**Kick-off: reverse gearbox for the shaft-drive motor tricycle**

Our cargo tricycles use 125 to 300 cc motorcycle engines, which have no reverse. Loaded riders have to push the vehicle backwards. We need a foot-operated right-angle gearbox between engine and propeller shaft, with forward, neutral and reverse. The rider shifts at a standstill with the clutch pulled.

**Volume and cost:** 50,000 a year, at no more than €35 ex works.

**Engine side (fixed)**
- Shaft with six splines, 17 × 20 × 4 mm, projecting 24 mm from a vertical face.
- Four M8 holes: two 79.5 mm below the shaft, two 68 mm above. In each pair one lies 16 mm toward the propeller shaft, the other 29 mm away from it.
- 10 mm hollow dowels stand 14 mm proud at the lower far hole and the upper near one.
- A frame stay takes an M12 bolt 54 mm toward the propeller shaft and 97.5 mm below the engine shaft. Its face is 4 mm off the engine face.

**Propeller side (fixed)**
- The output axis crosses the engine shaft's axis 60.5 mm from the engine face.
- The yoke has the same spline, is 25 mm long, starts 80 mm from the engine shaft's axis and is held by an M12 × 1.25 nut.

**Targets**
- Same speed both ways; reduction between 1.1 and 1.4.
- Input torque 100 N m when starting off, 40 N m in top gear; up to 3,000 rpm.
- It must not jump out of gear.
- Shifting takes at most 100 N of foot force. A 250 N stamp must do no harm.
- Everything, foot control included, stays within 170 mm of the engine face and 75 mm of the engine shaft on the side away from the propeller shaft.
- At most 3.5 kg without oil.
- Holds 140 ml of 80W/90 gear oil. It ships filled, in any position, without leaking.
- −20 to 90 °C, rain, mud and washing.

---

**Two directions from one shaft**

At 100 N m in and a reduction near 1.27, the output carries 127 N m. Forward and reverse must run at the same speed, so I want one gear ratio used twice.

One pinion on the engine shaft can mesh with two equal bevel gears facing each other on the output shaft. They turn opposite ways at the same speed, and I only have to choose which one drives. The alternative is a single bevel pair followed by a spur reverse train with an idler. Between the bevel gear's back at 32.5 mm and the seal's seat at 68 mm there are 35.5 mm. A bearing and a thrust washer take 16.75 of them, and two rows of 10 mm gears do not fit in the rest. Behind the engine shaft the train would fit only with a second shaft, an idler and their bores. The €35 aim prefers a second copy of a gear I make anyway.

I could also slide the bevel gears in and out of mesh. But the teeth are 8 mm deep, and the shift fork would have to hold the mesh thrust. So both gears stay in mesh, run free on bronze bushes, and a dog sleeve between them locks one to the shaft.

With 11 and 14 teeth the reduction is 1.27. Module 4 gives pitch diameters of 44 and 56 mm, with a 10 mm face. At the middle of the face the pinion's radius is 18.9 mm, so the tooth force is 100/0.0189 = 5,290 N. With a 25° pressure angle the driving gear is pushed outward by 5,290 × tan 25° × sin 51.8° = 1,940 N. A hardened washer behind each gear takes this on 398 mm², or 4.9 MPa. The driving gear turns with the shaft, so the loaded washer does not rub. The idle gear rubs, but carries almost nothing.

I estimate the flank pressure at 1,830 MPa for 100 N m and 1,160 MPa for 40 N m, against about 1,500 MPa that carburised steel endures without limit. Gears 14 % larger all round would cure that, but would weigh half as much again, and the castings would grow round them. I keep the size for now and count full torque as a starting load only, which stays open in the check below.

**Staying in gear**

Six dogs on each face of the sleeve enter six on the gear. The dogs are 24° wide and the gaps 36°, which leaves 12° to spare. Sloped edges at the tips turn aside dogs that meet off centre. Between the slopes each tip keeps a flat about 3 mm wide, so dogs that meet squarely wait for a slight turn of the input. The flanks are undercut by 8°, so torque draws the sleeve toward the gear and not out of it.

In neutral the dogs stand 1.7 mm apart, or 1.0 mm with the fork's play used up. The fork is 4.2 mm thick in a 5.6 mm groove. The rail moves 6.03 mm, the dogs bottom at 6.0 mm, and the groove would allow 6.73. So the dogs seat while the fork runs free. Tooth thrust may move the gear outward by about 0.28 mm, which leaves 0.45 mm. Tolerances and gasket crush can use 0.4 of that. This is the tightest stack in the box.

**The foot's side**

Two pads on a rocker give one direction each, and no return spring or ratchet is needed for three positions. The pedal's shaft lies parallel to the engine shaft. A slotted plate on it pushes a peg on the fork at 22.5 mm, and 15° of swing gives 22.5 × tan 15° = 6.03 mm.

A 6 mm ball under a spring falls into three vees in the rail. The spring presses with 60 N at rest, and with about 72 N where the ball leaves the 45° flank. That is 72 × 22.5/60 = 27 N at a pad 60 mm out, before friction. With friction I expect 50 to 60 N.

A 250 N stamp at 60 mm is 15 N m. That puts 98 MPa of torsion on the 9.2 mm waist of the pedal's shaft and pushes the rail with about 620 N. I let the rail end on the floors of its blind bores, 3 mm thick in the cover and 2.5 mm in the case, so a stamp at the end of the stroke does not load the dogs. Only dogs that meet tip to tip feel it, until the input turns a little. Punching through the thinner floor would take shear over π × 10 × 2.5 = 79 mm², which sees 8 MPa.

**Housing, shafts and sealing**

Iron castings would weigh about 2.6 times as much as aluminium, and I have only 400 g in hand. At 50,000 a year, case and cover are die cast in A380. The case needs slides for the cover side, the lid side and below. That asks for ribs and pockets along the pull and for draft, with machining stock on seats and joints. Both seats of the output bearings are bored from the joint, and two hollow dowels line up the cover.

The output shaft is 16MnCr5, carburised, on two 6204 bearings. Taking a 16 mm core inside the drive spline, torsion is 16 × 127,000/(π × 16³) = 158 MPa. The thread stays soft for its castle nut and split pin. The pinion runs in one 6205, with the engine's shaft as its second support. Shims set both meshes.

Pinion and gears have precision-forged teeth. At 150,000 bevel gears a year, cutting each tooth would work against the cost aim. Dogs, bores and splines are machined, then the wear faces are hardened and the seats ground. Fork and pedal hub are drop forged; rail, pedal shaft and nipple are turned from bar. The lid, the plates and the pedal's arm and pads come from sheet.

A 4 mm steel plate reaches out to the frame stay. Four 4 mm spacers welded under it bring it level with the stay's face. Two feet are bored for the engine's dowels, which centre the box on the shaft.

On the vehicle the lid, filler and breather face up, and the drain sits in the cover's low lobe. Lip seals close both shafts. The breather hose is folded back under a rubber band until the box is fitted. Bearings, seals, bushes, thrust washers, shims, circlips, O-rings and fasteners are bought.

**Putting it together**

The shaft is built up outside with sleeve, gears, washers, spacer and bearings, and goes in from the cover's side. The fork enters through the lid's window, the rail passes through it, and a cone-point screw locks them. Detent, pinion, circlip and input seal follow from the engine side. Then come selector plate and shaft, and the cover with its seal, shim and gasket. End float and backlash are checked before the lid closes. Mounting plate, plug, pedal and hose come last.

**Check against the brief**

- Same speed both ways, reduction 1.1 to 1.4: met, 1.27.
- Engine, stay and yoke interfaces: met. The output axis lies 60.5 mm and the plate's ear 4 mm off the engine face, feet and dowel bores follow the engine's pattern, and the pinion has 24 mm of spline. The output spline is cut 0.1 to 0.2 mm under size as its clearance. It is 25.5 mm long and stops the washer, so the 25 mm yoke keeps about 0.5 mm of end play.
- 100 N m starting, 40 N m in top gear, 3,000 rpm: to be tested. Long pulls at full torque in first gear would pit the teeth. The buyer must say how long 100 N m lasts, and I must work out flank life and tooth-root strength from that. If they fall short, the gears must grow.
- Not jumping out: to be tested. Undercut and detent both serve it.
- 100 N shift: missed where dogs meet squarely, otherwise to be tested, 50 to 60 N expected. Dogs that meet squarely need a slight turn of the input first, whatever the force, and with the clutch pulled nothing is sure to give it. Before release the dogs of sleeve and gears must get ridged tips with no flat to rest on, sloped more gently than now so that the undercut flanks keep their length, and tested to engage within 100 N, to stay in gear and to carry the torque. The model still has the flat tips with their steeper slopes.
- 250 N stamp: to be tested. The pads overhang the arm by 21 mm in 2 mm soft sheet, and I trust them least. Their bending is still to be worked out; if they yield, the arm must reach further out.
- Room: met. The pads reach 153 mm of the 170 allowed from the engine face and, fully swung, 67 mm of the 75 from the engine shaft.
- Mass: met, 3.1 kg against 3.5.
- Oil: about 240 ml of free room, so 140 ml should fit. Filling and leakage in any position are to be tested.
- Temperature, mud and washing: to be tested. Zinc, paint and nitrile seals serve them.
- €35: not costed; every piece must be priced before release. Twin gears, forged teeth, die casting and standard bearings serve it.

Other weak spots stay open: the case's crown is 6 to 7 mm thick between its pockets and some bosses reach 10 mm, where pores may form. A few faces along the pull have no draft. The hose clip is soft strip curled by hand. Tool room is tight at one cover bolt. The metal is thin beside the pinch bolt and the filler's thread. Before the dies are cut, the thick spots must be cored out or cleared by a casting simulation, and the bare faces given draft. Clip and bolt access need a trial build, the thin metal a stress sum.

design.py (build123d, millimetres) builds the pieces and their assembly, and ends with product, the parts list, where each made piece names the folder of its shop programs. Its other words: bodies: what moves as one, the first standing still; joins: how the copies of a body hold; joints: a tree, each at 0 in the pose drawn; holds_by: the pair that keeps a setting, or hand, or load; stops: copies that meet at the end of a range; loops: pins that close a linkage; couples: gears, screws, belts and cables; followers: pushed along until they touch; springs: their two ends; order: each copy with the way it comes from, and how far; show: about six seconds of the product at work; comes_out: pulls right out; along: threaded on before the wire is fixed; pushed: stays until it is moved on; part_of: the larger machine; in_place: wound, tied or threaded where it sits; yearly: how many are made in a year; spec: the ratings, loads, sizes and flows of such a product; tolerances: datums, sizes and fits that matter, by piece. Part 1 of 2:

FILE: design.py
"""Forward/reverse bevel gearbox for a shaft-driven motor tricycle, standing on its engine face, forward engaged."""
from functools import cache
from math import acos, asin, atan, cos, degrees, hypot, pi, radians, sin, sqrt, tan

from build123d import *

# The castings' origin is where the input axis (z) meets the output axis (x).

# Case
REAR, END_WALL, JOINT = -49, 33, 41
REAR_BOSS = -54.5
LEDGE, FOOT_TOP, BASE, SOLE = -36, -38, -51.5, -52.5
CROWN_R, POCKET_DEPTH, POCKET_W, POCKET_X = 40, 2, 16, [-34.5 + 20 * k for k in range(4)]
POCKET_ROWS = [(-23.5, -15, 28, POCKET_X), (-35, -27, 18, POCKET_X[:3]), (8.5, 15.5, 33, POCKET_X[1:])]  # from y, to y, foot, places
FEET_X, FOOT_Y, FOOT_R, FOOT_HOLE, SPOT_R = (-29, 16), -79.5, 8, 9, 10  # M8 engine bolts
FAR_Y = 68  # a socket passes the lid's bolts to reach the far feet
FEET = [(x, y) for y in (FOOT_Y, FAR_Y) for x in FEET_X]
PILOTS, PILOT_D, PILOT_DEPTH = FEET[::3], 10, 6.5  # two feet take the engine's hollow dowels 10 x 20, which centre the box on its shaft
BASE_Y, BAY_X, BAY_R = -78.5, sum(FEET_X) / 2, 14.5  # front of the ledge, and the bay between the feet
FAR_EDGE = FAR_Y + FOOT_R + 0.5
PLATE_SCREWS = [(BAY_X, FAR_Y + 2), (25.5, -63)]
FLANGE_R, LOBE, LOBE_R = 42, (-33, -3), 31.5
BOLTS = [(-32, -25.5), (29, 30), (-31, 24.5), (25, -33)]
DOWELS, DOWEL_D, DOWEL_L, DOWEL_DEPTH, DOWEL_BOSS = BOLTS[:2], 8, 10, 5.5, 9  # hollow dowels, and the radius of metal round them
ROOM_FLOOR = DOWELS[0][1] + DOWEL_BOSS
DRAIN = (-49.5, -6)
ROOM_R, ROOM_END, BEARING_MOUTH, SPIGOT_R, SPIGOT_END = 33, -44.5, -33.5, 31, -60
LID_Y, DECK, LID_W, LID_LOW = 47, 29.5, 61, -33
LID_BOLTS = [(x, z) for x in (-23, 23) for z in (22, -25.5)]
WINDOW_W, WINDOW_TOP, WINDOW_LOW = 34, 26, -28.5
FILLER, FILLER_Y, FILLER_D, FILLER_PITCH, FILLER_SEAT, FILLER_LEAD_IN = (-38, 32.5), 26, 12, 1.25, (14.3, 2), 0.4
SELECTOR_Y, BOSS_TOP = 31, 41
WALL, LAND, GASKET, LEAD_IN = 3, 5.5, 0.5, 0.5
STOCK, SEAT_STOCK, M6_CORE = 0.5, 0.3, 4.6  # left for machining on faces and in seats; pins for tapped holes
TAP_DEPTH = {"cover": 19, "lid": 13.5, "plate": 10, "filler": 17, "detent": 11.5}  # drilled 3 deeper

# Cover
COVER_X = JOINT + GASKET
WEB, RIM, HUB_END, NOSE, HUB_R, NOSE_R, SEAL_D = 46, 49, 65, 76, 26.5, 21, 35
SEAL_SEAT, SEAL_THROAT, SEAL_LEAD_IN = NOSE - 8, 29, 1  # shoulder and entry cone of the seal's seat, DIN 3760

# Gear train
MODULE, PINION_TEETH, GEAR_TEETH, FACE, PRESSURE, BACKLASH = 4, 11, 14, 10, 25, 0.2
GEAR_FRONT, GEAR_BACK, GEAR_R, PINION_R, PINION_FACE = 17, 32.5, 29.5, 24, 23.5
GEAR_BUSH, BUSH_TIGHT = (22, 25, 15), 0.04  # ISO 3547
OIL_GROOVES, OIL_GROOVE_R, OIL_GROOVE_DEPTH = 2, 2.5, 0.8  # across a gear's back; they fling oil out and so draw it through the bush
DOGS, DOG_ANGLE, DOG_BORE, DOG_TOP = 6, 24, 26.4, 12.7
DOG_LEAD_IN, DOG_ROOF = 0.9, 60  # height of the roof that turns a meeting dog aside, and its angle to the axis
UNDERCUT = 8  # torque pulls the dogs home; the least dovetail cutter has 8 degrees where 5 would do
GAP_ANGLE = 360 / DOGS - DOG_ANGLE
SLEEVE_R, SLEEVE_FLANGE, SLEEVE_BODY, SLEEVE_TIP, DOG_R, GROOVE_R, GROOVE_W = 19.6, 5.4, 5.9, 11, 17, 16, 5.6
DRIVE_SPLINE = (17, 20, 4)  # minor, major, tooth: the 6 x 17 x 20 x 4 of engine shaft and propeller yoke
SLEEVE_SPLINE = (23, 26, 6)  # ISO 14, 6 x 23 x 26 x 6
OUT_BEARING, IN_BEARING, THRUST_D, THRUST = (20, 47, 14), (25, 52, 15), 35, 2.75  # 6204, 6205, bearing washer LS 2035
SHOULDER, COLLAR, RELIEF = GEAR_BACK + 0.05, GEAR_FRONT - 0.15, (19.4, 1.3)
SLEEVE_TRAVEL = COLLAR - SLEEVE_TIP  # to a gear that lies on the collar; the groove's play lets the dogs follow it outward and bottom, clear of the fork
TIGHT, TRACK = 0.012, 0.05  # bearing seats on the shafts are m5; the seals' tracks lie within the h11 of DIN 3760 and let the rings pass
OUT_BORE, IN_BORE = OUT_BEARING[1] + TIGHT, IN_BEARING[1] - TIGHT  # H7, a push fit for the shaft's outer rings, and M7
# Shims DIN 988, chosen in steps of 0.1 and drawn at their mean. The rear one (0.1 to 1) gives both gears the same backlash and the
# front one sets the end float. The pinion's pair (0.6 together) is shared between the two sides of its bearing to set the backlash.
OUT_SHIM, IN_SHIM, END_FLOAT = (37.1, 46.9, 0.5), (25.1, 35, 0.3), 0.1
REAR_BEARING = -(SHOULDER + THRUST + OUT_BEARING[2])
REAR_SEAT, FRONT_SEAT = REAR_BEARING - OUT_SHIM[2], 60
FRONT_BEARING = FRONT_SEAT - OUT_SHIM[2] - END_FLOAT - OUT_BEARING[2]
SPACER_BORE = OUT_BEARING[0] + 0.3
IN_SEAT, IN_THROAT, CLIP_GROOVE = -35, 49, (55, 2.15)  # DIN 472, 52
HUB_GROOVE, PINION_END, SPLINE_DEPTH = (23.9, 1.3), 60, 24  # DIN 471, 25; the engine's shaft is the pinion's second support
PINION_SHOULDER, PINION_CLIP = -IN_SEAT - IN_SHIM[2], IN_BEARING[2] - IN_SEAT + IN_SHIM[2]

# Output end
SPLINE_START, SPLINE_END, TIP, TIP_D, TIP_PITCH, PIN_X, PIN_HOLE = 80, 105.5, 126.5, 12, 1.25, 119.5, 3.2
SPLINE_CREST = DRIVE_SPLINE[1] - 0.2  # clear of the yoke's roots
# The gaps of both splines are milled in pairs, by an end mill and a vee cutter, since the shop's hob cuts only involutes
SHAFT_SPLINES = [(SLEEVE_SPLINE, -COLLAR, COLLAR, 10), (DRIVE_SPLINE, SPLINE_START, SPLINE_END, 8)]  # spline, from, to, the vee's diameter
FLANK_MILL, FLANK_OVERRUN = 6, 1.2
PHASE = 15  # turn of the output shaft

# Selector
SWING, REACH, RAIL_Y, RAIL_D, RAIL_FLAT = 15, 22.5, 35.5, 10, 4.5  # the flat lets oil out of the blind bores
RAIL_STOPS, RAIL_MOUTH = (-51, 60.5), -27.5  # the fork is locked on the rail, whose stroke ends on the floors of its bores in case and cover
STROKE = REACH * tan(radians(SWING))
RAIL_ENDS = (RAIL_STOPS[0] + STROKE, RAIL_STOPS[1] - STROKE)
FORK_T, FORK_PAD, FORK_R, FORK_GAP, FORK_TIP, FORK_HUB = 8, 4.2, 20.5, 16.3, (3, 8), 16
LOCK_D, LOCK_L, LOCK_TIP, LOCK_BOSS, LOCK_FACE = 6, 8, 1.5, 12, RAIL_Y + 10.5  # ISO 4027; the lid keeps its cone from leaving the dimple
DIMPLE = 2.5  # depth of the rail's cone of 90 degrees, which centres the fork's screw without play
PEG_D, PEG_FOOT, PEG_TOP = 6, 20.6, 24.5
DETENT, DETENT_SEAT, DETENT_BORE, SCREW_L, SEAL_T = (-33.5, RAIL_Y), -33.5, 6.2, 10, 1  # the screw's head seats on a copper washer
BALL_D, NOTCH, SPRING_D, SPRING_WIRE, SPRING_PRELOAD = 6, 2.9, 5.9, 1.1, 4  # three vees of 90 degrees that meet in crests
NOTCH_ROOT = RAIL_D / 2 - 0.025 - NOTCH
BALL_Z = -(NOTCH_ROOT + BALL_D / 2 * sqrt(2))
BALL_LIFT = RAIL_D / 2 + BALL_D / 2 + BALL_Z
SPRING_TOP = BALL_Z - sqrt(BALL_D ** 2 - (SPRING_D - 2 * SPRING_WIRE) ** 2) / 2  # the ball nests in the last coil
SPRING_FOOT = DETENT_SEAT - SEAL_T + SCREW_L
SPRING_L = SPRING_TOP - SPRING_FOOT
LEVER_Z, LEVER_T, LEVER_R, FLATS, SELECTOR_END, E_GROOVE = 21, 4, 12.5, 8.5, 18, (8, 1.1)  # DIN 6799, 8
FLATS_TOP = LEVER_Z + LEVER_T + 0.3
SELECTOR_BUSH, O_GROOVE, RING_WIRE = (12, 14, 15), (9.6, 2), 1  # ISO 4379; the O-ring lies in the bush's middle, where it bears least
O_RING_Z = BOSS_TOP - SELECTOR_BUSH[2] / 2

# Pedal
SELECTOR_D, WASHER_T, SELECTOR_TOP, SERRATIONS, SERRATION_MODULE = 12, 1.6, 78.5, 28, 0.4
HUB_Z, HUB_H, PEDAL_HUB_R, LUG_W, LUG_L, LUG_R, SLIT, PINCH_Y, WAIST_D = 58, 20, 9, 18, 14.5, 2, 1.6, -8.5, 9.2
SERRATION_R, SERRATION_ANGLE = SERRATION_MODULE * SERRATIONS / 2, 25
SERRATION_PLAY = 0.12  # off the shaft's teeth; the zinc leaves 0.03 a flank, which the pinch bolt takes up
SHAFT_TEETH = (SERRATION_R - 1.25 * SERRATION_MODULE, SELECTOR_D / 2)  # inner and outer radius
HUB_TEETH, HUB_BORE = (5.3, 6.08), SELECTOR_D + 0.2  # clear of the shaft's root fillets and tips, so that the flanks bear
HUB_PLAIN = HUB_H / 2 + 3.5  # the serrations begin above the bolt's hole, which would leave stubs of them in the slit
ARM_T, ARM_BACK, PAD_T, LIP_H = 4, 15.5, 2, 7
PINCH_Z, ARM_Z, RING_Z = HUB_Z + HUB_H / 2, HUB_Z + HUB_H - ARM_T, BOSS_TOP + WASHER_T + RING_WIRE / 2

# Sheet pieces and breather
PLATE_T, SPACER_T, LID_T, EAR, EAR_HOLE, PLATE_HOLE = 4, 4, 4, (54, -97.5), 13, PILOT_D + 1
NIPPLE, NIPPLE_D, NIPPLE_L, HOSE_D, HOSE_BORE, HOSE_X, HOSE_Z = (11, 16), 8, 16, 12, 7, 68.5, 37.5
CLIP_T, CLIP_W, CLIP_Y, CLIP_BEND, CLIP_CURL = 0.8, 13, 25.5, 1.5, 200
LID_OUT = LID_Y + GASKET + LID_T
HEIGHT = PLATE_T + SPACER_T - SOLE

UP = (Align.CENTER, Align.CENTER, Align.MIN)
CUT = Mode.SUBTRACT


def rounded(corners):
    """A face from corners (x, y, radius)."""
    if sum(a[0] * b[1] - a[1] * b[0] for a, b in zip(corners, corners[1:] + corners[:1])) < 0:
        corners = corners[::-1]
    points, arcs = [Vector(c[:2]) for c in corners], []
    for k, (p, (_, _, r)) in enumerate(zip(points, corners)):
        u, v = (points[k - 1] - p).normalized(), (points[(k + 1) % len(points)] - p).normalized()
        half = radians(u.get_angle(v)) / 2
        arcs.append((p + u * (r / tan(half)), p + (u + v).normalized() * (r / sin(half) - r), p + v * (r / tan(half))))
    with BuildSketch() as sketch:
        with BuildLine():
            for before, arc in zip(arcs[-1:] + arcs, arcs):
                if (arc[0] - before[2]).length > 1e-6:
                    Line(before[2], arc[0])
                if arc[0] != arc[2]:
                    ThreePointArc(*arc)
        make_face()
    return sketch.face()


def turned(profile):
    """A solid of revolution about z from points (radius, z)."""
    with BuildPart() as body:
        with BuildSketch(Plane.XZ):
            Polygon(*profile, align=None)
        revolve(axis=Axis.Z)
    return body.part


def tube(bore, outside, length):
    return turned([(bore / 2, 0), (outside / 2, 0), (outside / 2, length), (bore / 2, length)])


def drilled(d, depth, thread=0, thread_depth=0):
    """A blind hole along -z that ends in the drill's point, with a thread at its mouth."""
    mouth = [(thread / 2, 0), (thread / 2, -thread_depth), (d / 2, -thread_depth)] if thread else [(d / 2, 0)]
    return turned([(0, 0), *mouth, (d / 2, -depth), (0, -depth - 0.3 * d)])


def drafted(face, depth, taper):
    """An outline of lines and arcs in the xy plane, drawn out along z with draft."""
    edges, lean = face.outer_wire().order_edges(), abs(depth) * tan(radians(taper))

    def moved(point, before, after):
        return point + face.normal_at().cross(before + after) * (lean / (1 + before.dot(after))) + (0, 0, depth)

    ends = [moved(b @ 0, a % 1, b % 0) for a, b in zip(edges[-1:] + edges, edges)]
    far = [Edge.make_line(a, b) if e.geom_type == GeomType.LINE else Edge.make_three_point_arc(a, moved(e @ 0.5, e % 0.5, e % 0.5), b)
           for e, a, b in zip(edges, ends, ends[1:] + ends[:1])]
    return Solid.make_loft([Wire(edges), Wire(far)], ruled=True)


def polar(r, angle):
    return r * cos(radians(angle)), r * sin(radians(angle))


def across(x):
    return Plane.YZ.offset(x)


def side(y):
    """The plane at y that looks toward -y; its coordinates are x and z."""
    return Plane.XZ.offset(-y)


# ---------------------------------------------------------------- castings

def flange_field(inset=0):
    far = LID_Y - 0.2 - inset
    with BuildSketch() as field:
        Circle(FLANGE_R - inset)
        with Locations(LOBE):
            Circle(LOBE_R - inset)
        add(rounded([(0, inset - 33, 0), (far, inset - 33, 14 - inset), (far, 28 - inset, 12 - inset), (0, 28 - inset, 0)]))
    return field.face()


def flange_outline():
    with BuildSketch() as outline:
        add(flange_field())
        with Locations(BOLTS[1:]):
            Circle(9.5)
        fillet([v for v in outline.vertices() if is_corner(outline, v)], 4)
    return outline.face()


def is_corner(sketch, vertex):
    a, b = [e.tangent_at(Vector(vertex)) for e in sketch.edges() if vertex in e.vertices()]
    return a.cross(b).length > 0.02


def room_outline():
    """Room for the gears, the oil and the fork."""
    return rounded([(42.5, -20, 6), (42.5, 15, 9), (31, 15, 3), (3.5, 48, 30), (-47, 2.5, 12), (-52.5, ROOM_FLOOR, 5), (-28.5, ROOM_FLOOR, 3), (0, -45, ROOM_R), (29, -20, 3)])


def mouth_outline():
    """The opening behind the cover leaves an even land for the gasket."""
    with BuildSketch() as outline:
        add(flange_field(LAND))
        with Locations(BOLTS):
            Circle(6.6, mode=CUT)
        with Locations(DOWELS):
            Circle(DOWEL_BOSS + 0.2, mode=CUT)
    return outline.face()


def arch(inset=0):
    """The case's section: sloping side, shoulder, crown and far side."""
    face = rounded([(-64.6, LEDGE - 5, 0), (-50.5, 8.4, 20), (4, 57.4, CROWN_R), (45.5, 8, 10), (46.3, LEDGE - 5, 0)])
    return Face(face.outer_wire().offset_2d(-inset, kind=Kind.INTERSECTION)) if inset else face


def hump(section, start):
    """A boss behind the end wall; its back leans for draft."""
    with BuildPart() as boss:
        with BuildSketch(across(END_WALL)):
            add(section)
        extrude(amount=start - END_WALL - 3)
        split(bisect_by=Plane((start, 0, section.center().Y), z_dir=(1, 0, -0.025)))
    return boss.part


def bulge(at, r, drop):
    """A round top whose flanks run down by drop, with draft."""
    y, z = at
    top, low = z + r, z - drop
    return rounded([(y - r - 0.04 * drop, low, 0), (y + r + 0.04 * drop, low, 0), (y + 0.96 * r, top, 0.97 * r), (y - 0.96 * r, top, 0.97 * r)])


def far_ledge(inset=0):
    (a, b), r = FEET_X, FAR_EDGE - FAR_Y - inset
    return rounded([(a - r, 40, 0), (b + r, 40, 0), (b + r, FAR_Y + r, r), (a - r, FAR_Y + r, r)])


@cache
def case_outside():
    with BuildPart() as pockets:
        for y0, y1, z, columns in POCKET_ROWS:
            with BuildSketch(Plane.XY.offset(z)):
                with Locations([(x, (y0 + y1) / 2) for x in columns]):
                    RectangleRounded(POCKET_W - 1, y1 - y0 - 1, 1.2)
            extrude(amount=15, taper=-5)
        with BuildSketch(Plane.XY.offset(LEDGE)):
            with Locations([(x, -55) for x in POCKET_X]):
                RectangleRounded(POCKET_W - 1.5, 31, 0.8)
        extrude(amount=60, taper=-1)
        with BuildSketch(across(REAR)):
            add(arch(POCKET_DEPTH))
            add(rounded([(-63.2, LEDGE - 1, 0), (-63.2, LEDGE, 0), (-60.9, LEDGE, 2.9), (-58, LEDGE + 10, 0), (-55, LEDGE - 1, 0)]))
        extrude(amount=90, mode=CUT)
    with BuildPart() as panel:
        with BuildSketch(Plane.XY.offset(36)):
            with Locations((-7, -3)):
                RectangleRounded(71, 14.5, 1.5)
        extrude(amount=6, taper=-5)
        extrude(across(REAR) * arch(1), 90, dir=(1, 0, 0), mode=CUT)
    with BuildPart() as base:
        with BuildSketch(Plane.XY.offset(BASE)) as plan:
            add(rounded([(REAR - 5, BASE_Y, 0), (JOINT, BASE_Y, 0), (JOINT, 49, 0), (REAR - 5, 49, 0)]))
            add(far_ledge())
            with Locations(FEET[:2]):
                Circle(FOOT_R + 0.4)
            with Locations((BAY_X, BASE_Y)):
                Circle(BAY_R, mode=CUT)
            fillet([v for v in plan.vertices() if REAR < v.X < END_WALL and is_corner(plan, v)], 2.5)
        extrude(amount=LEDGE - BASE, taper=1.5)
    with BuildPart() as case:
        extrude(across(REAR) * arch(), END_WALL - REAR, dir=(1, 0, 0))
        split(bisect_by=Plane.XY.offset(LEDGE))
        fillet(case.faces().sort_by(Axis.X)[0].edges().filter_by(lambda e: e.center().Z > LEDGE + 1), 1.5)
        add([pockets.part, panel.part], mode=CUT)
        add(base.part)
        # rear buttress
        with BuildSketch(across(REAR)):
            add(rounded([(-67.3, LEDGE - 1, 0), (-40, LEDGE - 1, 0), (-40, 15.5, 0), (-55.5, 6, 9)]))
        extrude(amount=4.5, taper=1.5)
        # front buttress, sump pad and bolt bosses
        add(hump(rounded([(-77.8, LEDGE, 0), (-30, LEDGE, 0), (-30, 27.8, 0), (-54.6, 27.3, 29)]), 28.5))
        add(hump(rounded([(-63.5, LEDGE, 0), (-45, LEDGE, 0), (-45, 1.5, 0), (-57.5, 1.5, 6)]), 17))
        add(hump(bulge(BOLTS[2], 7.8, 16), 13.5))
        add(hump(bulge(BOLTS[1], 7.5, 6), 14))
        # selector chest and boss
        with BuildSketch(side(LID_Y + STOCK)):
            add(rounded([(-LID_W / 2 - 1, LEDGE, 0), (JOINT, LEDGE, 0), (JOINT, DECK, 0), (-LID_W / 2 + 0.5, DECK, 3)]))
        extrude(amount=30)
        with BuildSketch(Plane.XY.offset(DECK - 1)):
            with Locations((0, SELECTOR_Y)):
                Circle(10.6)
        extrude(amount=BOSS_TOP + STOCK - DECK + 1, taper=1.5)
        # filler neck with its bead and the scoop that clears the plug; it lies square to the lid for the die's slide
        with BuildSketch(side(FILLER_Y - 4)):
            add(bulge(FILLER, 9, 8))
        extrude(amount=20, taper=3)
        with BuildSketch(side(FILLER_Y + STOCK)):
            add(bulge(FILLER, 10.3, 9))
        bead = extrude(amount=5.5, mode=Mode.PRIVATE)
        add(bead.fillet(1.8, bead.faces().sort_by(Axis.Y)[0].edges().filter_by(lambda e: e.center().Z > FILLER[1] - 8)))
        add([filler_scoop(), rear_pocket()], mode=CUT)
        split(bisect_by=across(REAR))
        split(bisect_by=across(END_WALL), keep=Keep.BOTTOM)
        # cover flange, rear bosses of bearing and rail, input spigot and soles
        add(across(END_WALL) * drafted(flange_outline(), JOINT + STOCK - END_WALL, 1))
        with BuildSketch(across(REAR)):
            Circle(28)
        extrude(amount=REAR_BOSS - REAR, taper=10)
        with BuildSketch(across(REAR)):
            with Locations((RAIL_Y - 7, 0)):
                SlotCenterToCenter(14, 17)
        extrude(amount=REAR_BOSS + 1 - REAR, taper=10)
        with BuildSketch(Plane.XY.offset(BASE)):
            Circle(SPIGOT_R - 0.5)
        extrude(amount=SPIGOT_END - BASE, taper=2)
        with BuildSketch(Plane.XY.offset(BASE)):
            with Locations(FEET):
                Circle(FOOT_R)
            with Locations(PLATE_SCREWS):
                Circle(6)
        extrude(amount=SOLE - STOCK - BASE, taper=3)
    return case.part


def filler_scoop():
    return side(FILLER_Y + STOCK) * Pos(*FILLER) * turned([(0, 0), (8.8, 0), (9.2, -30), (0, -30)])


def rear_pocket():
    """Keeps the wall behind the detent thin."""
    return across(REAR) * drafted(rounded([(32, -19, 2), (43, -19, 2), (43, -9, 2), (32, -9, 2)]), 8.5, 3)


def core_pin(d, depth):
    return turned([(0, 0), (d / 2, 0), (d / 2 - depth * tan(radians(2)), -depth), (0, -depth)])

@cache
def case_cores():
    """The hollows that the die forms from the cover's side, the lid's side, below and above."""
    face = JOINT + STOCK
    with BuildPart() as room:
        add(across(face) * drafted(room_outline(), ROOM_END - face, 1))
        add(across(face) * drafted(mouth_outline(), -7.5, 2))
        add(across(face) * drafted(rounded([(-53.5, 0, 5), (-56, ROOM_FLOOR + 1, 5), (-40, ROOM_FLOOR + 1, 2), (-40, 0, 2)]), -20.5, 2))  # sump
        add(across(face) * drafted(rounded([(40.5, -25.5, 7), (40.5, 22, 6), (20, 22, 2), (20, -25.5, 2)]), -13, 2))  # keeps the chest's corners thin
        add(across(face) * Pos(0, -14.5) * core_pin(43, 12.5))  # and the foot of the flange
        with BuildSketch(across(face)):  # the upper dowel's boss runs on as a rib, so that the slide draws
            with Locations(DOWELS[1]):
                Circle(DOWEL_BOSS)
        extrude(amount=ROOM_END - face, taper=-1, mode=CUT)
        add([across(face) * Pos(*at) * core_pin(M6_CORE, 21.5) for at in BOLTS])
        add([across(face) * Pos(*at) * core_pin(DOWEL_D - 0.8, DOWEL_DEPTH) for at in DOWELS])
        with BuildSketch(across(ROOM_END)):  # boss for the rear bearing
            Circle(27.8)
        extrude(amount=BEARING_MOUTH - ROOM_END, taper=3, mode=CUT)
        with BuildSketch(across(ROOM_END)):  # boss for the rail and its detent
            Polygon((24.5, -4), (29, -7), (29, -25), (50, -25), (50, 18), (RAIL_Y, 18), (RAIL_Y, 9), (32.5, 9), (24.5, 4), align=None)
        extrude(amount=RAIL_MOUTH - ROOM_END, taper=3, mode=CUT)
        seat = OUT_BEARING[1] / 2 - SEAT_STOCK
        add(across(0) * turned([(0, BEARING_MOUTH + 1), (seat + 1.8, BEARING_MOUTH + 1), (seat, BEARING_MOUTH - 1.5),  # lead-in for the bearing
                                (seat - 0.4, REAR_SEAT + SEAT_STOCK), (18, REAR_SEAT + SEAT_STOCK), (17.5, REAR_SEAT - 1.5), (0, REAR_SEAT - 1.5)]))
        add(across(RAIL_MOUTH + 0.5) * Pos(RAIL_Y, 0) * core_pin(8.8, RAIL_MOUTH - RAIL_STOPS[0]))
    with BuildPart() as window:
        add(side(LID_Y + STOCK) * drafted(window_outline(), 32, 1))
        add([Pos(x, LID_Y + STOCK, z) * Rot(-90, 0, 0) * core_pin(M6_CORE, 17.5) for x, z in LID_BOLTS])
        add(Pos(FILLER[0], FILLER_Y + STOCK, FILLER[1]) * Rot(-90, 0, 0) * core_pin(10, 18))
    with BuildPart() as underside:
        rear, front = REAR + WALL, END_WALL - WALL
        for near, far, depth in ((-54.5, 43.5, ROOM_FLOOR - 3.5 - BASE), (-75, 46, 10.5)):
            with BuildSketch(Plane.XY.offset(BASE)):
                add(rounded([(rear, near, 3), (front, near, 3), (front, far, 3), (rear, far, 3)]))
            extrude(amount=depth, taper=1.5)
        add(Pos(0, 0, BASE) * drafted(far_ledge(WALL), 10.5, 1.5))
        with BuildSketch(across(REAR)):
            Circle(ROOM_R + WALL)
        extrude(amount=90, mode=CUT)
        with BuildSketch(Plane.XY.offset(-31.5)):  # under the lid's bolts and the detent
            with Locations((11.5, 35)):
                Rectangle(80, 50)
            with Locations((DETENT[0] + 5, RAIL_Y + 5)):
                RectangleRounded(24.4, 24.4, 7.2)
        extrude(amount=12, taper=-3, mode=CUT)
        with BuildSketch(Plane.XY.offset(DETENT_SEAT - STOCK)):
            with Locations(DETENT):
                Circle(6.5)
        extrude(amount=3, taper=-3, mode=CUT)
        add(Pos(*DETENT, DETENT_SEAT - STOCK) * Rot(180, 0, 0) * core_pin(6.3, 27))
        with BuildSketch(Plane.XY.offset(BASE)):
            Circle(SPIGOT_R - 0.5)
            with Locations((END_WALL - 6, 0)):
                Rectangle(12, 25)
            with Locations(PLATE_SCREWS):
                Circle(6.2)
            with Locations(FEET):
                Circle(FOOT_R + 1)
            with Locations((BAY_X, BASE_Y)):
                Circle(BAY_R + WALL + 0.7)
        extrude(amount=40, taper=-1.5, mode=CUT)
        for y, z in (BOLTS[0], BOLTS[3]):
            add(Rot(180, 0, 0) * hump(bulge((-y, -z), 6.2, 10), 15.5), mode=CUT)
        seat = IN_BEARING[1] / 2 - SEAT_STOCK
        add(turned([(0, SPIGOT_END), (seat, SPIGOT_END), (seat - 0.5, IN_SEAT - SEAT_STOCK), (24.2, IN_SEAT - SEAT_STOCK), (23.8, -19), (0, -19)]))
        for places, d, depth in ((FEET, 8, LEDGE - SOLE + STOCK), (PLATE_SCREWS, M6_CORE, 13)):
            add([Pos(*at, SOLE - STOCK) * Rot(180, 0, 0) * core_pin(d, depth) for at in places])
    boss_pin = Pos(0, SELECTOR_Y, BOSS_TOP + STOCK) * core_pin(SELECTOR_BUSH[1] - 2 * SEAT_STOCK, 17)
    return room.part, window.part, underside.part, boss_pin


def window_outline():
    x, wide = WINDOW_W / 2, LID_W / 2 - 5
    half = [(x, WINDOW_LOW, 3), (x, -19, 2.5), (wide, -19, 2), (wide, 15.5, 3), (x, 15.5, 2.5), (x, WINDOW_TOP, 1.5)]
    return rounded(half + [(-u, v, r) for u, v, r in half[::-1]])


@cache
def case_casting():
    with BuildPart() as casting:
        add(case_outside())
        add(list(case_cores()), mode=CUT)
    return casting.part


def make_case():
    def m6(place):
        return drilled(5, TAP_DEPTH[place] + 3, 6, TAP_DEPTH[place])

    with BuildPart() as case:
        add(case_casting())
        # cover side
        split(bisect_by=across(JOINT), keep=Keep.BOTTOM)
        with Locations(across(REAR_SEAT)):
            Cylinder(OUT_BORE / 2, 20, align=UP, mode=CUT)
        with Locations(across(RAIL_STOPS[0]) * Pos(RAIL_Y, 0)):
            Cylinder(RAIL_D / 2, RAIL_MOUTH + 1 - RAIL_STOPS[0], align=UP, mode=CUT)
        with Locations([across(JOINT) * Pos(*at) for at in BOLTS]):
            add(m6("cover"), mode=CUT)
        with Locations([across(JOINT - DOWEL_DEPTH) * Pos(*at) for at in DOWELS]):
            Cylinder(DOWEL_D / 2, DOWEL_DEPTH, align=UP, mode=CUT)
        # lid side and filler
        with BuildSketch(side(LID_Y)):
            Rectangle(90, 2 * (1 - LID_LOW))
        extrude(amount=-2, mode=CUT)
        with Locations([Pos(x, LID_Y, z) * Rot(-90, 0, 0) for x, z in LID_BOLTS]):
            add(m6("lid"), mode=CUT)
        with Locations(Pos(FILLER[0], FILLER_Y, FILLER[1]) * Rot(-90, 0, 0)):
            add(drilled(FILLER_D - FILLER_PITCH, TAP_DEPTH["filler"] + 3, FILLER_D, TAP_DEPTH["filler"]), mode=CUT)
            r, depth = FILLER_SEAT[0] / 2, FILLER_SEAT[1]
            add(turned([(0, 0), (r + FILLER_LEAD_IN, 0), (r, -FILLER_LEAD_IN), (r, -depth), (0, -depth)]), mode=CUT)
            Cylinder(8.7, 1, align=UP, mode=CUT)
        # top: selector boss and the feet's spot faces
        with Locations((0, SELECTOR_Y, BOSS_TOP)):
            Cylinder(12, 1, align=UP, mode=CUT)
            Cylinder(SELECTOR_BUSH[1] / 2, 36, mode=CUT)
            add(turned([(0, 0), (SELECTOR_BUSH[1] / 2 + LEAD_IN, 0), (0, -SELECTOR_BUSH[1] / 2 - LEAD_IN)]), mode=CUT)
        with Locations([(x, y, FOOT_TOP) for x, y in FEET]):
            Cylinder(SPOT_R, 3, align=UP, mode=CUT)
            Cylinder(FOOT_HOLE / 2, 32, mode=CUT)
        # engine side
        with Locations([(x, y, SOLE - 1) for x, y in FEET + PLATE_SCREWS]):
            Cylinder(FOOT_R + 0.2, 1, align=UP, mode=CUT)
        with Locations([Pos(x, y, SOLE) * Rot(180, 0, 0) for x, y in PLATE_SCREWS]):
            add(m6("plate"), mode=CUT)
        with Locations([(x, y, SOLE) for x, y in PILOTS]):
            Cylinder(PILOT_D / 2, PILOT_DEPTH, align=UP, mode=CUT)
        with Locations(Pos(*DETENT, DETENT_SEAT) * Rot(180, 0, 0)):
            Cylinder(7, 1, align=UP, mode=CUT)
            add([drilled(6.8, TAP_DEPTH["detent"] + 3, 8, TAP_DEPTH["detent"]), drilled(DETENT_BORE, -DETENT_SEAT - 2)], mode=CUT)
        seat, groove, low = IN_BORE / 2, CLIP_GROOVE[0] / 2, IN_SEAT - IN_BEARING[2]
        add(turned([(0, SPIGOT_END), (seat + LEAD_IN, SPIGOT_END), (seat, SPIGOT_END + LEAD_IN), (seat, low - CLIP_GROOVE[1]), (groove, low - CLIP_GROOVE[1]),
                    (groove, low), (seat, low), (seat, IN_SEAT), (IN_THROAT / 2, IN_SEAT), (IN_THROAT / 2, -19), (0, -19)]), mode=CUT)
    return case.part


@cache
def cover_casting():
    face = COVER_X - STOCK
    with BuildPart() as recess:
        with BuildSketch(across(WEB)) as floor:
            add(flange_field(3.5))
            Circle(HUB_R + 2.5, mode=CUT)
            with Locations(BOLTS + [DRAIN]):
                Circle(8, mode=CUT)
            for a, b in ((DRAIN, BOLTS[2]), (DRAIN, BOLTS[0]), (DRAIN, (-26, 3))):
                with Locations(a):
                    SlotArc(Edge.make_line((0, 0), Vector(b) - Vector(a)), 3, mode=CUT)
        for pocket in floor.faces().filter_by(lambda f: f.area > 25):
            add(across(WEB) * drafted(pocket, RIM - WEB, -3))
    with BuildPart() as cover:
        add(across(face) * drafted(flange_outline(), RIM - face, 1.5))
        fillet(cover.faces().sort_by(Axis.X)[-1].edges(), 1)
        add(recess.part, mode=CUT)
        with BuildSketch(Plane.XY):
            add(rounded([(WEB, 0, 0), (WEB, HUB_R + 2.2, 0), (RIM, HUB_R + 2.2, 0), (RIM, HUB_R + 0.5, 1.5), (HUB_END, HUB_R, 3),
                         (HUB_END, NOSE_R + 0.3, 1.5), (NOSE, NOSE_R, 1.5), (NOSE, 0, 0)]))
        revolve(axis=Axis.X)
        with BuildSketch(across(WEB)):
            with Locations((RAIL_Y - 7, 0)):
                SlotCenterToCenter(14, 17)
        boss = extrude(amount=RAIL_STOPS[1] + WALL - WEB, taper=2, mode=Mode.PRIVATE)
        add(boss.fillet(2, boss.faces().sort_by(Axis.X)[-1].edges()))
        with BuildPart(mode=Mode.PRIVATE) as rib:
            with BuildSketch(across(WEB)):
                with Locations((26, 0)):
                    Rectangle(14, 4)
            extrude(amount=26, taper=1.5)
            with BuildSketch(Plane.XY):
                add(rounded([(WEB, 15, 0), (72, 15, 0), (70.5, 29, 1.5), (WEB, 32, 0)]))
            extrude(amount=3, both=True, mode=Mode.INTERSECT)
        add([Rot(a, 0, 0) * rib.part for a in (45, 135)])
        add(cover_core(), mode=CUT)
        add(across(NOSE) * core_pin(SEAL_D - 2 * SEAT_STOCK, NOSE - SEAL_SEAT - SEAT_STOCK), mode=CUT)
    return cover.part


def cover_core():
    face, seat, throat = COVER_X - STOCK, OUT_BEARING[1] / 2 - SEAT_STOCK, SEAL_THROAT / 2
    floor, back, front = FRONT_SEAT - SEAT_STOCK, SEAL_SEAT - 2.5, SEAL_SEAT + SEAT_STOCK
    with BuildPart() as core:
        add(across(0) * turned([(0, face), (seat, face), (seat - 0.6, floor), (17.5, floor), (17, back), (throat + 0.2, back), (throat, front), (0, front)]))
        add(Pos(face, RAIL_Y) * Rot(0, -90, 0) * core_pin(8.8, RAIL_STOPS[1] - COVER_X))
    return core.part


def make_cover():
    with BuildPart() as cover:
        add(cover_casting())
        split(bisect_by=across(COVER_X))
        seat, seal = OUT_BORE / 2, SEAL_D / 2
        add(across(0) * turned([(0, COVER_X), (seat + LEAD_IN, COVER_X), (seat, COVER_X + LEAD_IN), (seat, FRONT_SEAT), (0, FRONT_SEAT)]), mode=CUT)
        add(across(0) * turned([(0, SEAL_SEAT), (seal, SEAL_SEAT), (seal, NOSE - SEAL_LEAD_IN), (seal + SEAL_LEAD_IN * tan(radians(30)), NOSE), (0, NOSE)]), mode=CUT)
        for places, d, depth in ((BOLTS, 6.6, RIM - COVER_X), ([DRAIN], 6, RIM - COVER_X), (DOWELS, DOWEL_D, DOWEL_DEPTH), ([(RAIL_Y, 0)], RAIL_D, RAIL_STOPS[1] - COVER_X)):
            with Locations([across(COVER_X) * Pos(*at) for at in places]):
                Cylinder(d / 2, depth, align=UP, mode=CUT)
    return cover.part


# ---------------------------------------------------------------- gear train

CONE = MODULE * hypot(PINION_TEETH, GEAR_TEETH) / 2


def cone_angles(teeth):
    """Root, pitch and tip cone, in radians."""
    pitch = asin(MODULE * teeth / 2 / CONE)
    return pitch - atan(1.1 * MODULE / CONE), pitch, pitch + atan(0.9 * MODULE / CONE)


def cone_point(teeth, angle, distance):
    """(radius, z) on the cone of that angle, at a cone distance."""
    length = distance / cos(angle - cone_angles(teeth)[1])
    return length * sin(angle), length * cos(angle)


def back_cone(teeth, r):
    pitch = cone_angles(teeth)[1]
    return r, (CONE - r * sin(pitch)) / cos(pitch)


def tooth_gap(teeth):
    """One gap between spherical involutes, about +x; the apex is the origin. The roots flare for the die."""
    root, pitch, tip = cone_angles(teeth)
    base = asin(sin(pitch) * cos(radians(PRESSURE)))

    def involute(a):
        return acos(cos(a) / cos(base)) / sin(base) - acos(tan(base) / tan(a))

    def half(a):
        return (pi / 2 + BACKLASH / 2 / MODULE) / teeth + involute(a) - involute(pitch)

    start, end = base + 0.012, tip + 0.02
    flank = [(root, half(start) - 0.16 * (start - root) / sin(root))] + [(a, half(a)) for a in (start, (start + end) / 2, end)]
    normal = Vector(sin(pitch), 0, cos(pitch))
    sections = []
    for distance in (CONE - FACE - 1.2, CONE + 1):
        rays = [[Vector(sin(a) * cos(h), s * sin(a) * sin(h), cos(a)) for a, h in flank] for s in (1, -1)]
        left, right = [[v * (distance / v.dot(normal)) for v in points] for points in rays]
        edges = [Edge.make_line(right[0], left[0]), Edge.make_line(left[0], left[1]), Edge.make_three_point_arc(*left[1:]),
                 Edge.make_line(left[3], right[3]), Edge.make_three_point_arc(*right[:0:-1]), Edge.make_line(right[1], right[0])]
        sections.append(Wire(edges))
    return Solid.make_loft(sections, ruled=True)


def bevel_blank(teeth, crown, front, back):
    """front and back: the profile from the axis to the toe, and from behind the heel to the axis."""
    tip = cone_angles(teeth)[2]
    with BuildPart() as blank:
        add(turned([*front, cone_point(teeth, tip, CONE - FACE), (crown - 0.2, (crown - 0.2) / tan(tip)), back_cone(teeth, crown), *back]))
        with PolarLocations(0, teeth):
            add(tooth_gap(teeth), mode=CUT)
    return blank.part


def toe_at(teeth, z):
    pitch = cone_angles(teeth)[1]
    return (CONE - FACE - z * cos(pitch)) / sin(pitch), z


@cache
def gear_forging():
    front = [(0, GEAR_FRONT + 2), (8.5, GEAR_FRONT + 2), (10, DOG_TOP - 1), (15.8, DOG_TOP - 1), (16.5, 18.8), toe_at(GEAR_TEETH, 18.8)]
    back = [back_cone(GEAR_TEETH, 23.8), (20.5, 28), (20, GEAR_BACK + 1), (10, GEAR_BACK + 1), (8.5, GEAR_BACK - 6), (0, GEAR_BACK - 6)]
    with BuildPart() as forging:
        add(bevel_blank(GEAR_TEETH, GEAR_R, front, back))
        with Locations((0, 0, GEAR_BACK + OIL_GROOVE_R - OIL_GROOVE_DEPTH)):
            with PolarLocations(15, OIL_GROOVES):
                Cylinder(OIL_GROOVE_R, 15, rotation=(0, 90, 0), mode=CUT)
    return forging.part


def dog_gap(reach, depth):
    """One gap between dogs, about +x and down from z = 0: roofs at its mouth, undercut flanks below."""
    waist = rounded([(*polar(r, way * GAP_ANGLE / 2), 0) for r, way in ((10, -1), (reach, -1), (reach, 1), (10, 1))])
    return Pos(0, 0, -DOG_LEAD_IN) * (drafted(waist, DOG_LEAD_IN, -DOG_ROOF) + drafted(waist, DOG_LEAD_IN - depth, -UNDERCUT))


def make_bevel_gear():
    with BuildPart() as gear:
        add(gear_forging())
        split(bisect_by=Plane.XY.offset(GEAR_BACK), keep=Keep.BOTTOM)
        split(bisect_by=Plane.XY.offset(DOG_TOP))
        with Locations(Pos(0, 0, DOG_TOP) * Rot(180, 0, 0)):
            with PolarLocations(0, DOGS):
                add(dog_gap(17.5, GEAR_FRONT - DOG_TOP), mode=CUT)
        r = GEAR_BUSH[1] / 2
        add(turned([(0, DOG_TOP), (DOG_BORE / 2, DOG_TOP), (DOG_BORE / 2, GEAR_FRONT), (r, GEAR_FRONT), (r, GEAR_BACK - LEAD_IN), (r + LEAD_IN, GEAR_BACK), (0, GEAR_BACK)]), mode=CUT)
    return gear.part


@cache
def pinion_forging():
    front = [(0, PINION_FACE), toe_at(PINION_TEETH, PINION_FACE)]
    back = [back_cone(PINION_TEETH, 16.2), (13.7, PINION_END + 1), (0, PINION_END + 1)]
    return bevel_blank(PINION_TEETH, PINION_R, front, back)


def spline_bore(spline):
    minor, major, tooth = spline
    with BuildSketch() as bore:
        with PolarLocations(major / 2, 6):
            Rectangle(major / 2, tooth)
        Circle(major / 2, mode=Mode.INTERSECT)
        Circle(minor / 2)
    return bore.sketch


def make_pinion():
    r, track, groove = (IN_BEARING[0] + TIGHT) / 2, (IN_BEARING[0] - TRACK) / 2, HUB_GROOVE[0] / 2
    land, floor = PINION_CLIP + HUB_GROOVE[1], PINION_END - SPLINE_DEPTH
    with BuildPart() as pinion:
        add(pinion_forging())
        add(turned([(20, PINION_SHOULDER), (r, PINION_SHOULDER), (r, PINION_CLIP), (groove, PINION_CLIP), (groove, land), (track, land),
                    (track, PINION_END - 1), (track - 0.5, PINION_END), (0, PINION_END), (0, PINION_END + 2), (20, PINION_END + 2)]), mode=CUT)
        with Locations((0, 0, PINION_END)):
            add(drilled(DRIVE_SPLINE[0], SPLINE_DEPTH + 4), mode=CUT)
        with Locations((0, 0, floor - 3)):  # chip room for the broach
            Cylinder(DRIVE_SPLINE[1] / 2 + 0.2, 3, align=UP, mode=CUT)
        with BuildSketch(Plane.XY.offset(floor)):
            add(spline_bore(DRIVE_SPLINE))
        extrude(amount=SPLINE_DEPTH, mode=CUT)
    return pinion.part


def sleeve_profile():
    half = [(GROOVE_R, GROOVE_W / 2), (SLEEVE_R, GROOVE_W / 2), (SLEEVE_R, SLEEVE_FLANGE), (DOG_R, SLEEVE_FLANGE), (DOG_R, SLEEVE_TIP - 0.5), (DOG_R - 0.5, SLEEVE_TIP)]
    return [(r, -z) for r, z in half[::-1]] + half


def make_dog_sleeve():
    gap, bore = Pos(0, 0, SLEEVE_TIP) * dog_gap(SLEEVE_R, SLEEVE_TIP - SLEEVE_BODY), DOG_BORE / 2
    with BuildPart() as sleeve:
        add(turned([(0, -SLEEVE_BODY), (bore, -SLEEVE_BODY), (bore, -SLEEVE_TIP), *sleeve_profile(), (bore, SLEEVE_TIP), (bore, SLEEVE_BODY), (0, SLEEVE_BODY)]))
        with PolarLocations(0, DOGS, 180 / DOGS):
            add([gap, gap.mirror(Plane.XY)], mode=CUT)
        with BuildSketch():
            add(spline_bore(SLEEVE_SPLINE))
        extrude(amount=SLEEVE_TIP, both=True, mode=CUT)
    return sleeve.part


def shaft_profile():
    """(radius, z) from the rear end to the tip; clearances come off the shaft."""
    seat, journal, hub, track = (OUT_BEARING[0] + TIGHT) / 2, GEAR_BUSH[0] / 2 - 0.025, SLEEVE_SPLINE[1] / 2 - 0.1, (OUT_BEARING[0] - TRACK) / 2
    crest = SPLINE_CREST / 2
    half = [(hub, COLLAR), (journal, COLLAR), (journal, SHOULDER), (seat, SHOULDER)]
    return [(seat - 0.8, REAR_BEARING), (seat, REAR_BEARING + 0.8), *[(r, -z) for r, z in half[::-1]], *half, (seat, FRONT_SEAT), (track, FRONT_SEAT + 1),
            (track, NOSE), (crest, NOSE + 1), (crest, SPLINE_END - 3), (crest - 1.5, SPLINE_END), (TIP_D / 2, SPLINE_END), (TIP_D / 2, TIP - 1), (TIP_D / 2 - 1, TIP)]


def spline_gap(spline, vee):
    """The gap beside the tooth on +x, 0.1 under the bore's sizes: y of its flank, x of the flank's root, x and y of its far corner."""
    r, flank = spline[0] / 2 - 0.05, spline[2] / 2 - 0.05
    x, y = polar(r, 60 - degrees(asin(flank / r)))
    return flank, x + vee / 2 * tan(radians(30)), x, y

def make_output_shaft():
    with BuildPart() as gap:
        for spline, start, end, vee in SHAFT_SPLINES:
            flank, root, x, y = spline_gap(spline, vee)
            with BuildSketch(across(root)):
                with Locations((flank + FLANK_MILL / 2, (start + end) / 2)):
                    SlotCenterToCenter(end - start + 2 * FLANK_OVERRUN, FLANK_MILL, 90)
            extrude(amount=3)
            with BuildSketch(across(root)):
                with Locations((y, (start + end) / 2)):
                    SlotCenterToCenter(end - start, vee, 90)
            extrude(amount=x + 0.03 - root, taper=60)
    with BuildPart() as shaft:
        add(turned([(0, REAR_BEARING), *shaft_profile(), (1.5, TIP), (0, TIP - 2.6)]))
        with PolarLocations(0, 3):
            add([*gap.solids(), *gap.part.mirror(Plane.XZ).solids()], mode=CUT)
        with Locations([(0, 0, z) for z in (SHOULDER, -SHOULDER - RELIEF[1])]):  # the washers sit flat, and the wheel runs out
            add(tube(RELIEF[0], GEAR_BUSH[0], RELIEF[1]), mode=CUT)
        with Locations(Pos(0, 0, PIN_X) * Rot(0, 90, 0)):
            Cylinder(PIN_HOLE / 2, 2 * TIP_D, mode=CUT)
    return shaft.part


def make_spacer():
    return tube(SPACER_BORE, 28, FRONT_BEARING - SHOULDER - THRUST)


# ---------------------------------------------------------------- selector

PEG_Y = SELECTOR_Y - REACH


@cache
def fork_forging():
    """Lies flat about the output axis (z): x runs toward the rail, y up."""
    gap, out = FORK_GAP - 1.2, FORK_R - 0.2
    with BuildPart() as fork:
        with BuildSketch():
            add(rounded([(-3, -out, 2), (9, -out, 14), (RAIL_Y + 4, -4, 0), (RAIL_Y + 4, 4, 0), (PEG_Y + 5, out - 0.5, 3),
                         (PEG_Y + 5, PEG_TOP + 1, 2), (PEG_Y - 5, PEG_TOP + 1, 2), (PEG_Y - 5, out, 1), (-3, out, 2),
                         (-3, gap, 2), (gap, gap, gap - 0.1), (gap, -gap, gap - 0.1), (-3, -gap, 2)]))
        extrude(amount=FORK_T / 2, both=True, taper=6)
        with BuildSketch():
            with Locations((RAIL_Y, 0)):
                Circle(7.8)
        extrude(amount=FORK_HUB / 2, both=True, taper=6)
        with BuildSketch():
            with Locations((LOCK_FACE + 1, 0)):
                RectangleRounded(LOCK_BOSS, LOCK_BOSS, 2, align=(Align.MAX, Align.CENTER))
        extrude(amount=LOCK_BOSS / 2, both=True, taper=6)
    return fork.part


def make_fork():
    with BuildPart() as fork:
        add(fork_forging())
        with BuildSketch(Plane.XY.offset(FORK_PAD / 2), Plane.XY.offset(-FORK_PAD / 2 - 3)):
            Circle(FORK_R)
            for tip, way in zip(FORK_TIP, (1, -1)):
                with Locations((0, way * FORK_R)):
                    Rectangle(2 * tip, 2 * FORK_R)
        extrude(amount=3, mode=CUT)
        with BuildSketch():
            with Locations((-5, 0)):
                SlotCenterToCenter(10, 2 * FORK_GAP)
            with Locations((RAIL_Y, 0)):
                Circle(RAIL_D / 2)
        extrude(amount=FORK_HUB, both=True, mode=CUT)
        with Locations(Pos(PEG_Y, PEG_FOOT) * Rot(-90, 0, 0)):
            add(turned([(PEG_D / 2, 0), (10, 0), (10, 8), (0, 8), (0, PEG_TOP - PEG_FOOT), (PEG_D / 2, PEG_TOP - PEG_FOOT)]), mode=CUT)
        split(bisect_by=across(LOCK_FACE), keep=Keep.BOTTOM)
        with Locations(across(RAIL_Y)):
            Cylinder(LOCK_D / 2, LOCK_FACE - RAIL_Y, align=UP, mode=CUT)
    return fork.part


def make_rail():
    """Along z, with the dimple for the fork's screw at z = 0; the notches look toward +x and the flat toward +y."""
    r, (rear, front) = RAIL_D / 2 - 0.025, RAIL_ENDS
    with BuildPart() as rail:
        add(turned([(0, rear), (r - 0.8, rear), (r, rear + 0.8), (r, front - 0.8), (r - 0.8, front), (0, front)]))
        split(bisect_by=side(RAIL_FLAT))
        with BuildSketch(Plane.XZ):
            with Locations([(NOTCH_ROOT, DETENT[0] + k * STROKE) for k in (-1, 0, 1)]):
                Polygon((0, 0), (r, -r), (r, r), align=None)
        extrude(amount=RAIL_D, both=True, mode=CUT)
        with Locations(Pos(0, RAIL_FLAT - DIMPLE) * Rot(-90, 0, 0)):
            Cone(0, r, r, align=UP, mode=CUT)
    return rail.part


def make_detent_spring():
    return tube(SPRING_D - 2 * SPRING_WIRE, SPRING_D, SPRING_L)


def double_d(d, flats):
    with BuildSketch() as section:
        Circle(d / 2)
        Rectangle(flats, d + 1, mode=Mode.INTERSECT)
    return section.sketch


def make_selector_plate():
    """Its slot drives the fork's peg."""
    r, slot, prong, end = LEVER_R, PEG_D / 2 + 0.1, 7.6, -REACH - 2.8
    with BuildPart() as plate:
        with BuildSketch():
            add(rounded([(-r, r, r - 0.1), (-r, -3, 10), (-prong, -16, 10), (-prong, end, 2), (-slot, end, 1), (-slot, 4 - REACH, slot - 0.1),
                         (slot, 4 - REACH, slot - 0.1), (slot, end, 1), (prong, end, 2), (prong, -16, 10), (r, -3, 10), (r, r, r - 0.1)]))
            add(double_d(SELECTOR_D + 0.1, FLATS + 0.1), mode=CUT)
        extrude(amount=LEVER_T)
    return plate.part


def serrations(inner, outer, play=0):
    """Involute teeth between two radii, thinned by the play on the pitch circle."""
    def involute(r):
        a = acos(SERRATION_R * cos(radians(SERRATION_ANGLE)) / r)
        return tan(a) - a

    half = (pi * SERRATION_MODULE / 2 - play) / 2 / SERRATION_R + involute(SERRATION_R)
    left, right = [[polar(r, way * degrees(half - involute(r))) for r in (inner, (inner + outer) / 2, outer)] for way in (1, -1)]
    with BuildSketch() as tooth:
        with BuildLine():
            ThreePointArc(*left)
            Line(left[2], right[2])
            ThreePointArc(*right)
            Polyline(right[0], (0, 0), left[0])
        make_face()
    with BuildSketch() as section:
        Circle(inner)
        with PolarLocations(0, SERRATIONS):
            add(tooth.sketch)
    return section.sketch


def selector_profile():
    r = SELECTOR_D / 2 - 0.025
    return [(r - 0.8, SELECTOR_END), (r, SELECTOR_END + 0.8), (r, SELECTOR_TOP - 0.8), (r - 0.8, SELECTOR_TOP)]


def make_selector_shaft():
    with BuildPart() as shaft:
        add(turned([(0, SELECTOR_END), *selector_profile(), (1, SELECTOR_TOP), (0, SELECTOR_TOP - 1)]))
        for (d, width), z in ((E_GROOVE, LEVER_Z - E_GROOVE[1]), (O_GROOVE, O_RING_Z - O_GROOVE[1] / 2)):
            add(Pos(0, 0, z) * tube(d, 2 * SELECTOR_D, width), mode=CUT)
        with Locations((0, 0, RING_Z)):
            Torus(SELECTOR_D / 2, RING_WIRE / 2, mode=CUT)
        with BuildSketch(Plane.XY.offset(PINCH_Z)):
            Circle(SELECTOR_D)
            add(serrations(*SHAFT_TEETH, SERRATION_PLAY), mode=CUT)
        extrude(amount=HUB_H, mode=CUT)
        with Locations((0, 0, PINCH_Z)):  # the pinch bolt lies in this waist
            Torus(WAIST_D / 2 + 3, 3, mode=CUT)
        with BuildSketch(Plane.XY.offset(SELECTOR_END)):
            Circle(SELECTOR_D)
            Rectangle(FLATS, 2 * SELECTOR_D, mode=CUT)
        extrude(amount=FLATS_TOP - SELECTOR_END, mode=CUT)
    return shaft.part


# ---------------------------------------------------------------- pedal

def hub_outline(lug=LUG_L):
    r = PEDAL_HUB_R
    return rounded([(-r, -lug, LUG_R), (r, -lug, LUG_R), (r, r, r), (-r, r, r)])


def make_pedal_hub():
    with BuildPart() as hub:
        extrude(hub_outline(), HUB_H, dir=(0, 0, 1))
        with BuildSketch():
            add(serrations(*HUB_TEETH))
            with Locations((0, -LUG_L)):
                Rectangle(SLIT, 2 * LUG_L)
        extrude(amount=HUB_H, mode=CUT)
        Cylinder(HUB_BORE / 2, HUB_PLAIN, align=UP, mode=CUT)
        with Locations(across(0) * Pos(PINCH_Y, HUB_H / 2)):
            Cylinder(3, 2 * LUG_W, mode=CUT)
            Cylinder(3.3, LUG_W, align=UP, mode=CUT)
    return hub.part


def make_pedal_arm():
    with BuildPart() as arm:
        with BuildSketch():
            half = [(PEDAL_HUB_R + 1.2, -1.5, 0), (PEDAL_HUB_R + 1.2, 2, 4), (45, 8.5, 2), (45, ARM_BACK, 2)]  # it blends into the hub
            add(rounded(half + [(-x, y, r) for x, y, r in half[::-1]]))
            with Locations((0, -LUG_L / 2)):
                SlotCenterToCenter(LUG_L, 2 * PEDAL_HUB_R + 0.1, 90, mode=CUT)
        extrude(amount=ARM_T)
    return arm.part


PAD_DISH = [(0, 2.7, 0), (0, -35, 0), (65.5, -35, 0), (66, 21.5, 15)]  # lip along the top and the outer end
PAD_TRIM = [(24, 25, 0), (24, -6.3, 2), (58, -12, 8), (62, -5, 0), (70, -5, 0), (70, 25, 0)]


def pad_dish(inset=0):
    """The pressed form, lip toward +z: the outside of the sheet, or with inset its inside."""
    with BuildPart() as dish:
        outline = rounded(PAD_DISH).outer_wire()
        extrude(Pos(0, 0, inset) * Face(outline.offset_2d(-inset, kind=Kind.INTERSECTION) if inset else outline), LIP_H + 5 - inset, dir=(0, 0, 1))
        fillet(dish.faces().sort_by(Axis.Z)[0].edges(), 2 * PAD_T + 0.5 - inset)
    return dish.part


def make_front_pad():
    with BuildPart() as pad:
        add(pad_dish())
        add(pad_dish(PAD_T), mode=CUT)
        extrude(rounded(PAD_TRIM), LIP_H, mode=Mode.INTERSECT)
    return pad.part


def make_rear_pad():
    return mirror(make_front_pad(), Plane.YZ)


# ---------------------------------------------------------------- sheet pieces, plug and breather

def make_mounting_plate():
    (a, b), r = FEET_X, 10.5
    near, far = FOOT_Y - r, FAR_Y + r
    with BuildPart() as plate:
        with BuildSketch():
            add(rounded([(a - r, near, 10.4), (a + r, near, 10.4), (a + r, -65.5, 11.9), (b - r, -65.5, 11.9), (b - r, near, 10.4), (35.5, near, 10),
                         (47, -114.5, 12.5), (71.5, -102, 12.5), (48.5, -63, 60), (37, -22, 60),
                         (37, 25, 40), (b + r, far, 10.4), (a - r, far, 10.4), (-48, 36, 20), (-48, -40, 30), (a - r, -65, 30)]))
            Circle(SPIGOT_R, mode=CUT)
            for places, d in ((FEET, PLATE_HOLE), (PLATE_SCREWS, 6.6), ([EAR], EAR_HOLE)):
                with Locations(places):
                    Circle(d / 2, mode=CUT)
        extrude(amount=PLATE_T)
    return plate.part


def make_foot_spacer():
    return tube(PLATE_HOLE, 21, SPACER_T)


def lid_outline():
    x = LID_W / 2
    with BuildSketch() as outline:
        add(rounded([(-x, LID_LOW, 3), (x, LID_LOW, 3), (x, DECK, 3), (-x, DECK, 3)]))
        with Locations(LID_BOLTS):
            Circle(3.2, mode=CUT)
    return outline.face()


def make_lid():
    with BuildPart() as lid:
        with BuildSketch():
            add(lid_outline())
            with Locations(NIPPLE):
                Circle(NIPPLE_D / 2, mode=CUT)
        extrude(amount=LID_T)
    return lid.part


def make_lid_gasket():
    with BuildPart() as gasket:
        with BuildSketch():
            add(lid_outline())
            add(window_outline(), mode=CUT)
        extrude(amount=GASKET)
    return gasket.part


def make_cover_gasket():
    with BuildPart() as gasket:
        with BuildSketch():
            add(flange_outline())
            add(mouth_outline(), mode=CUT)
            for places, d in ((BOLTS, 6.4), (DOWELS, DOWEL_D + 0.2)):
                with Locations(places):
                    Circle(d / 2, mode=CUT)
        extrude(amount=GASKET)
    return gasket.part


CLIP_R = HOSE_D / 2
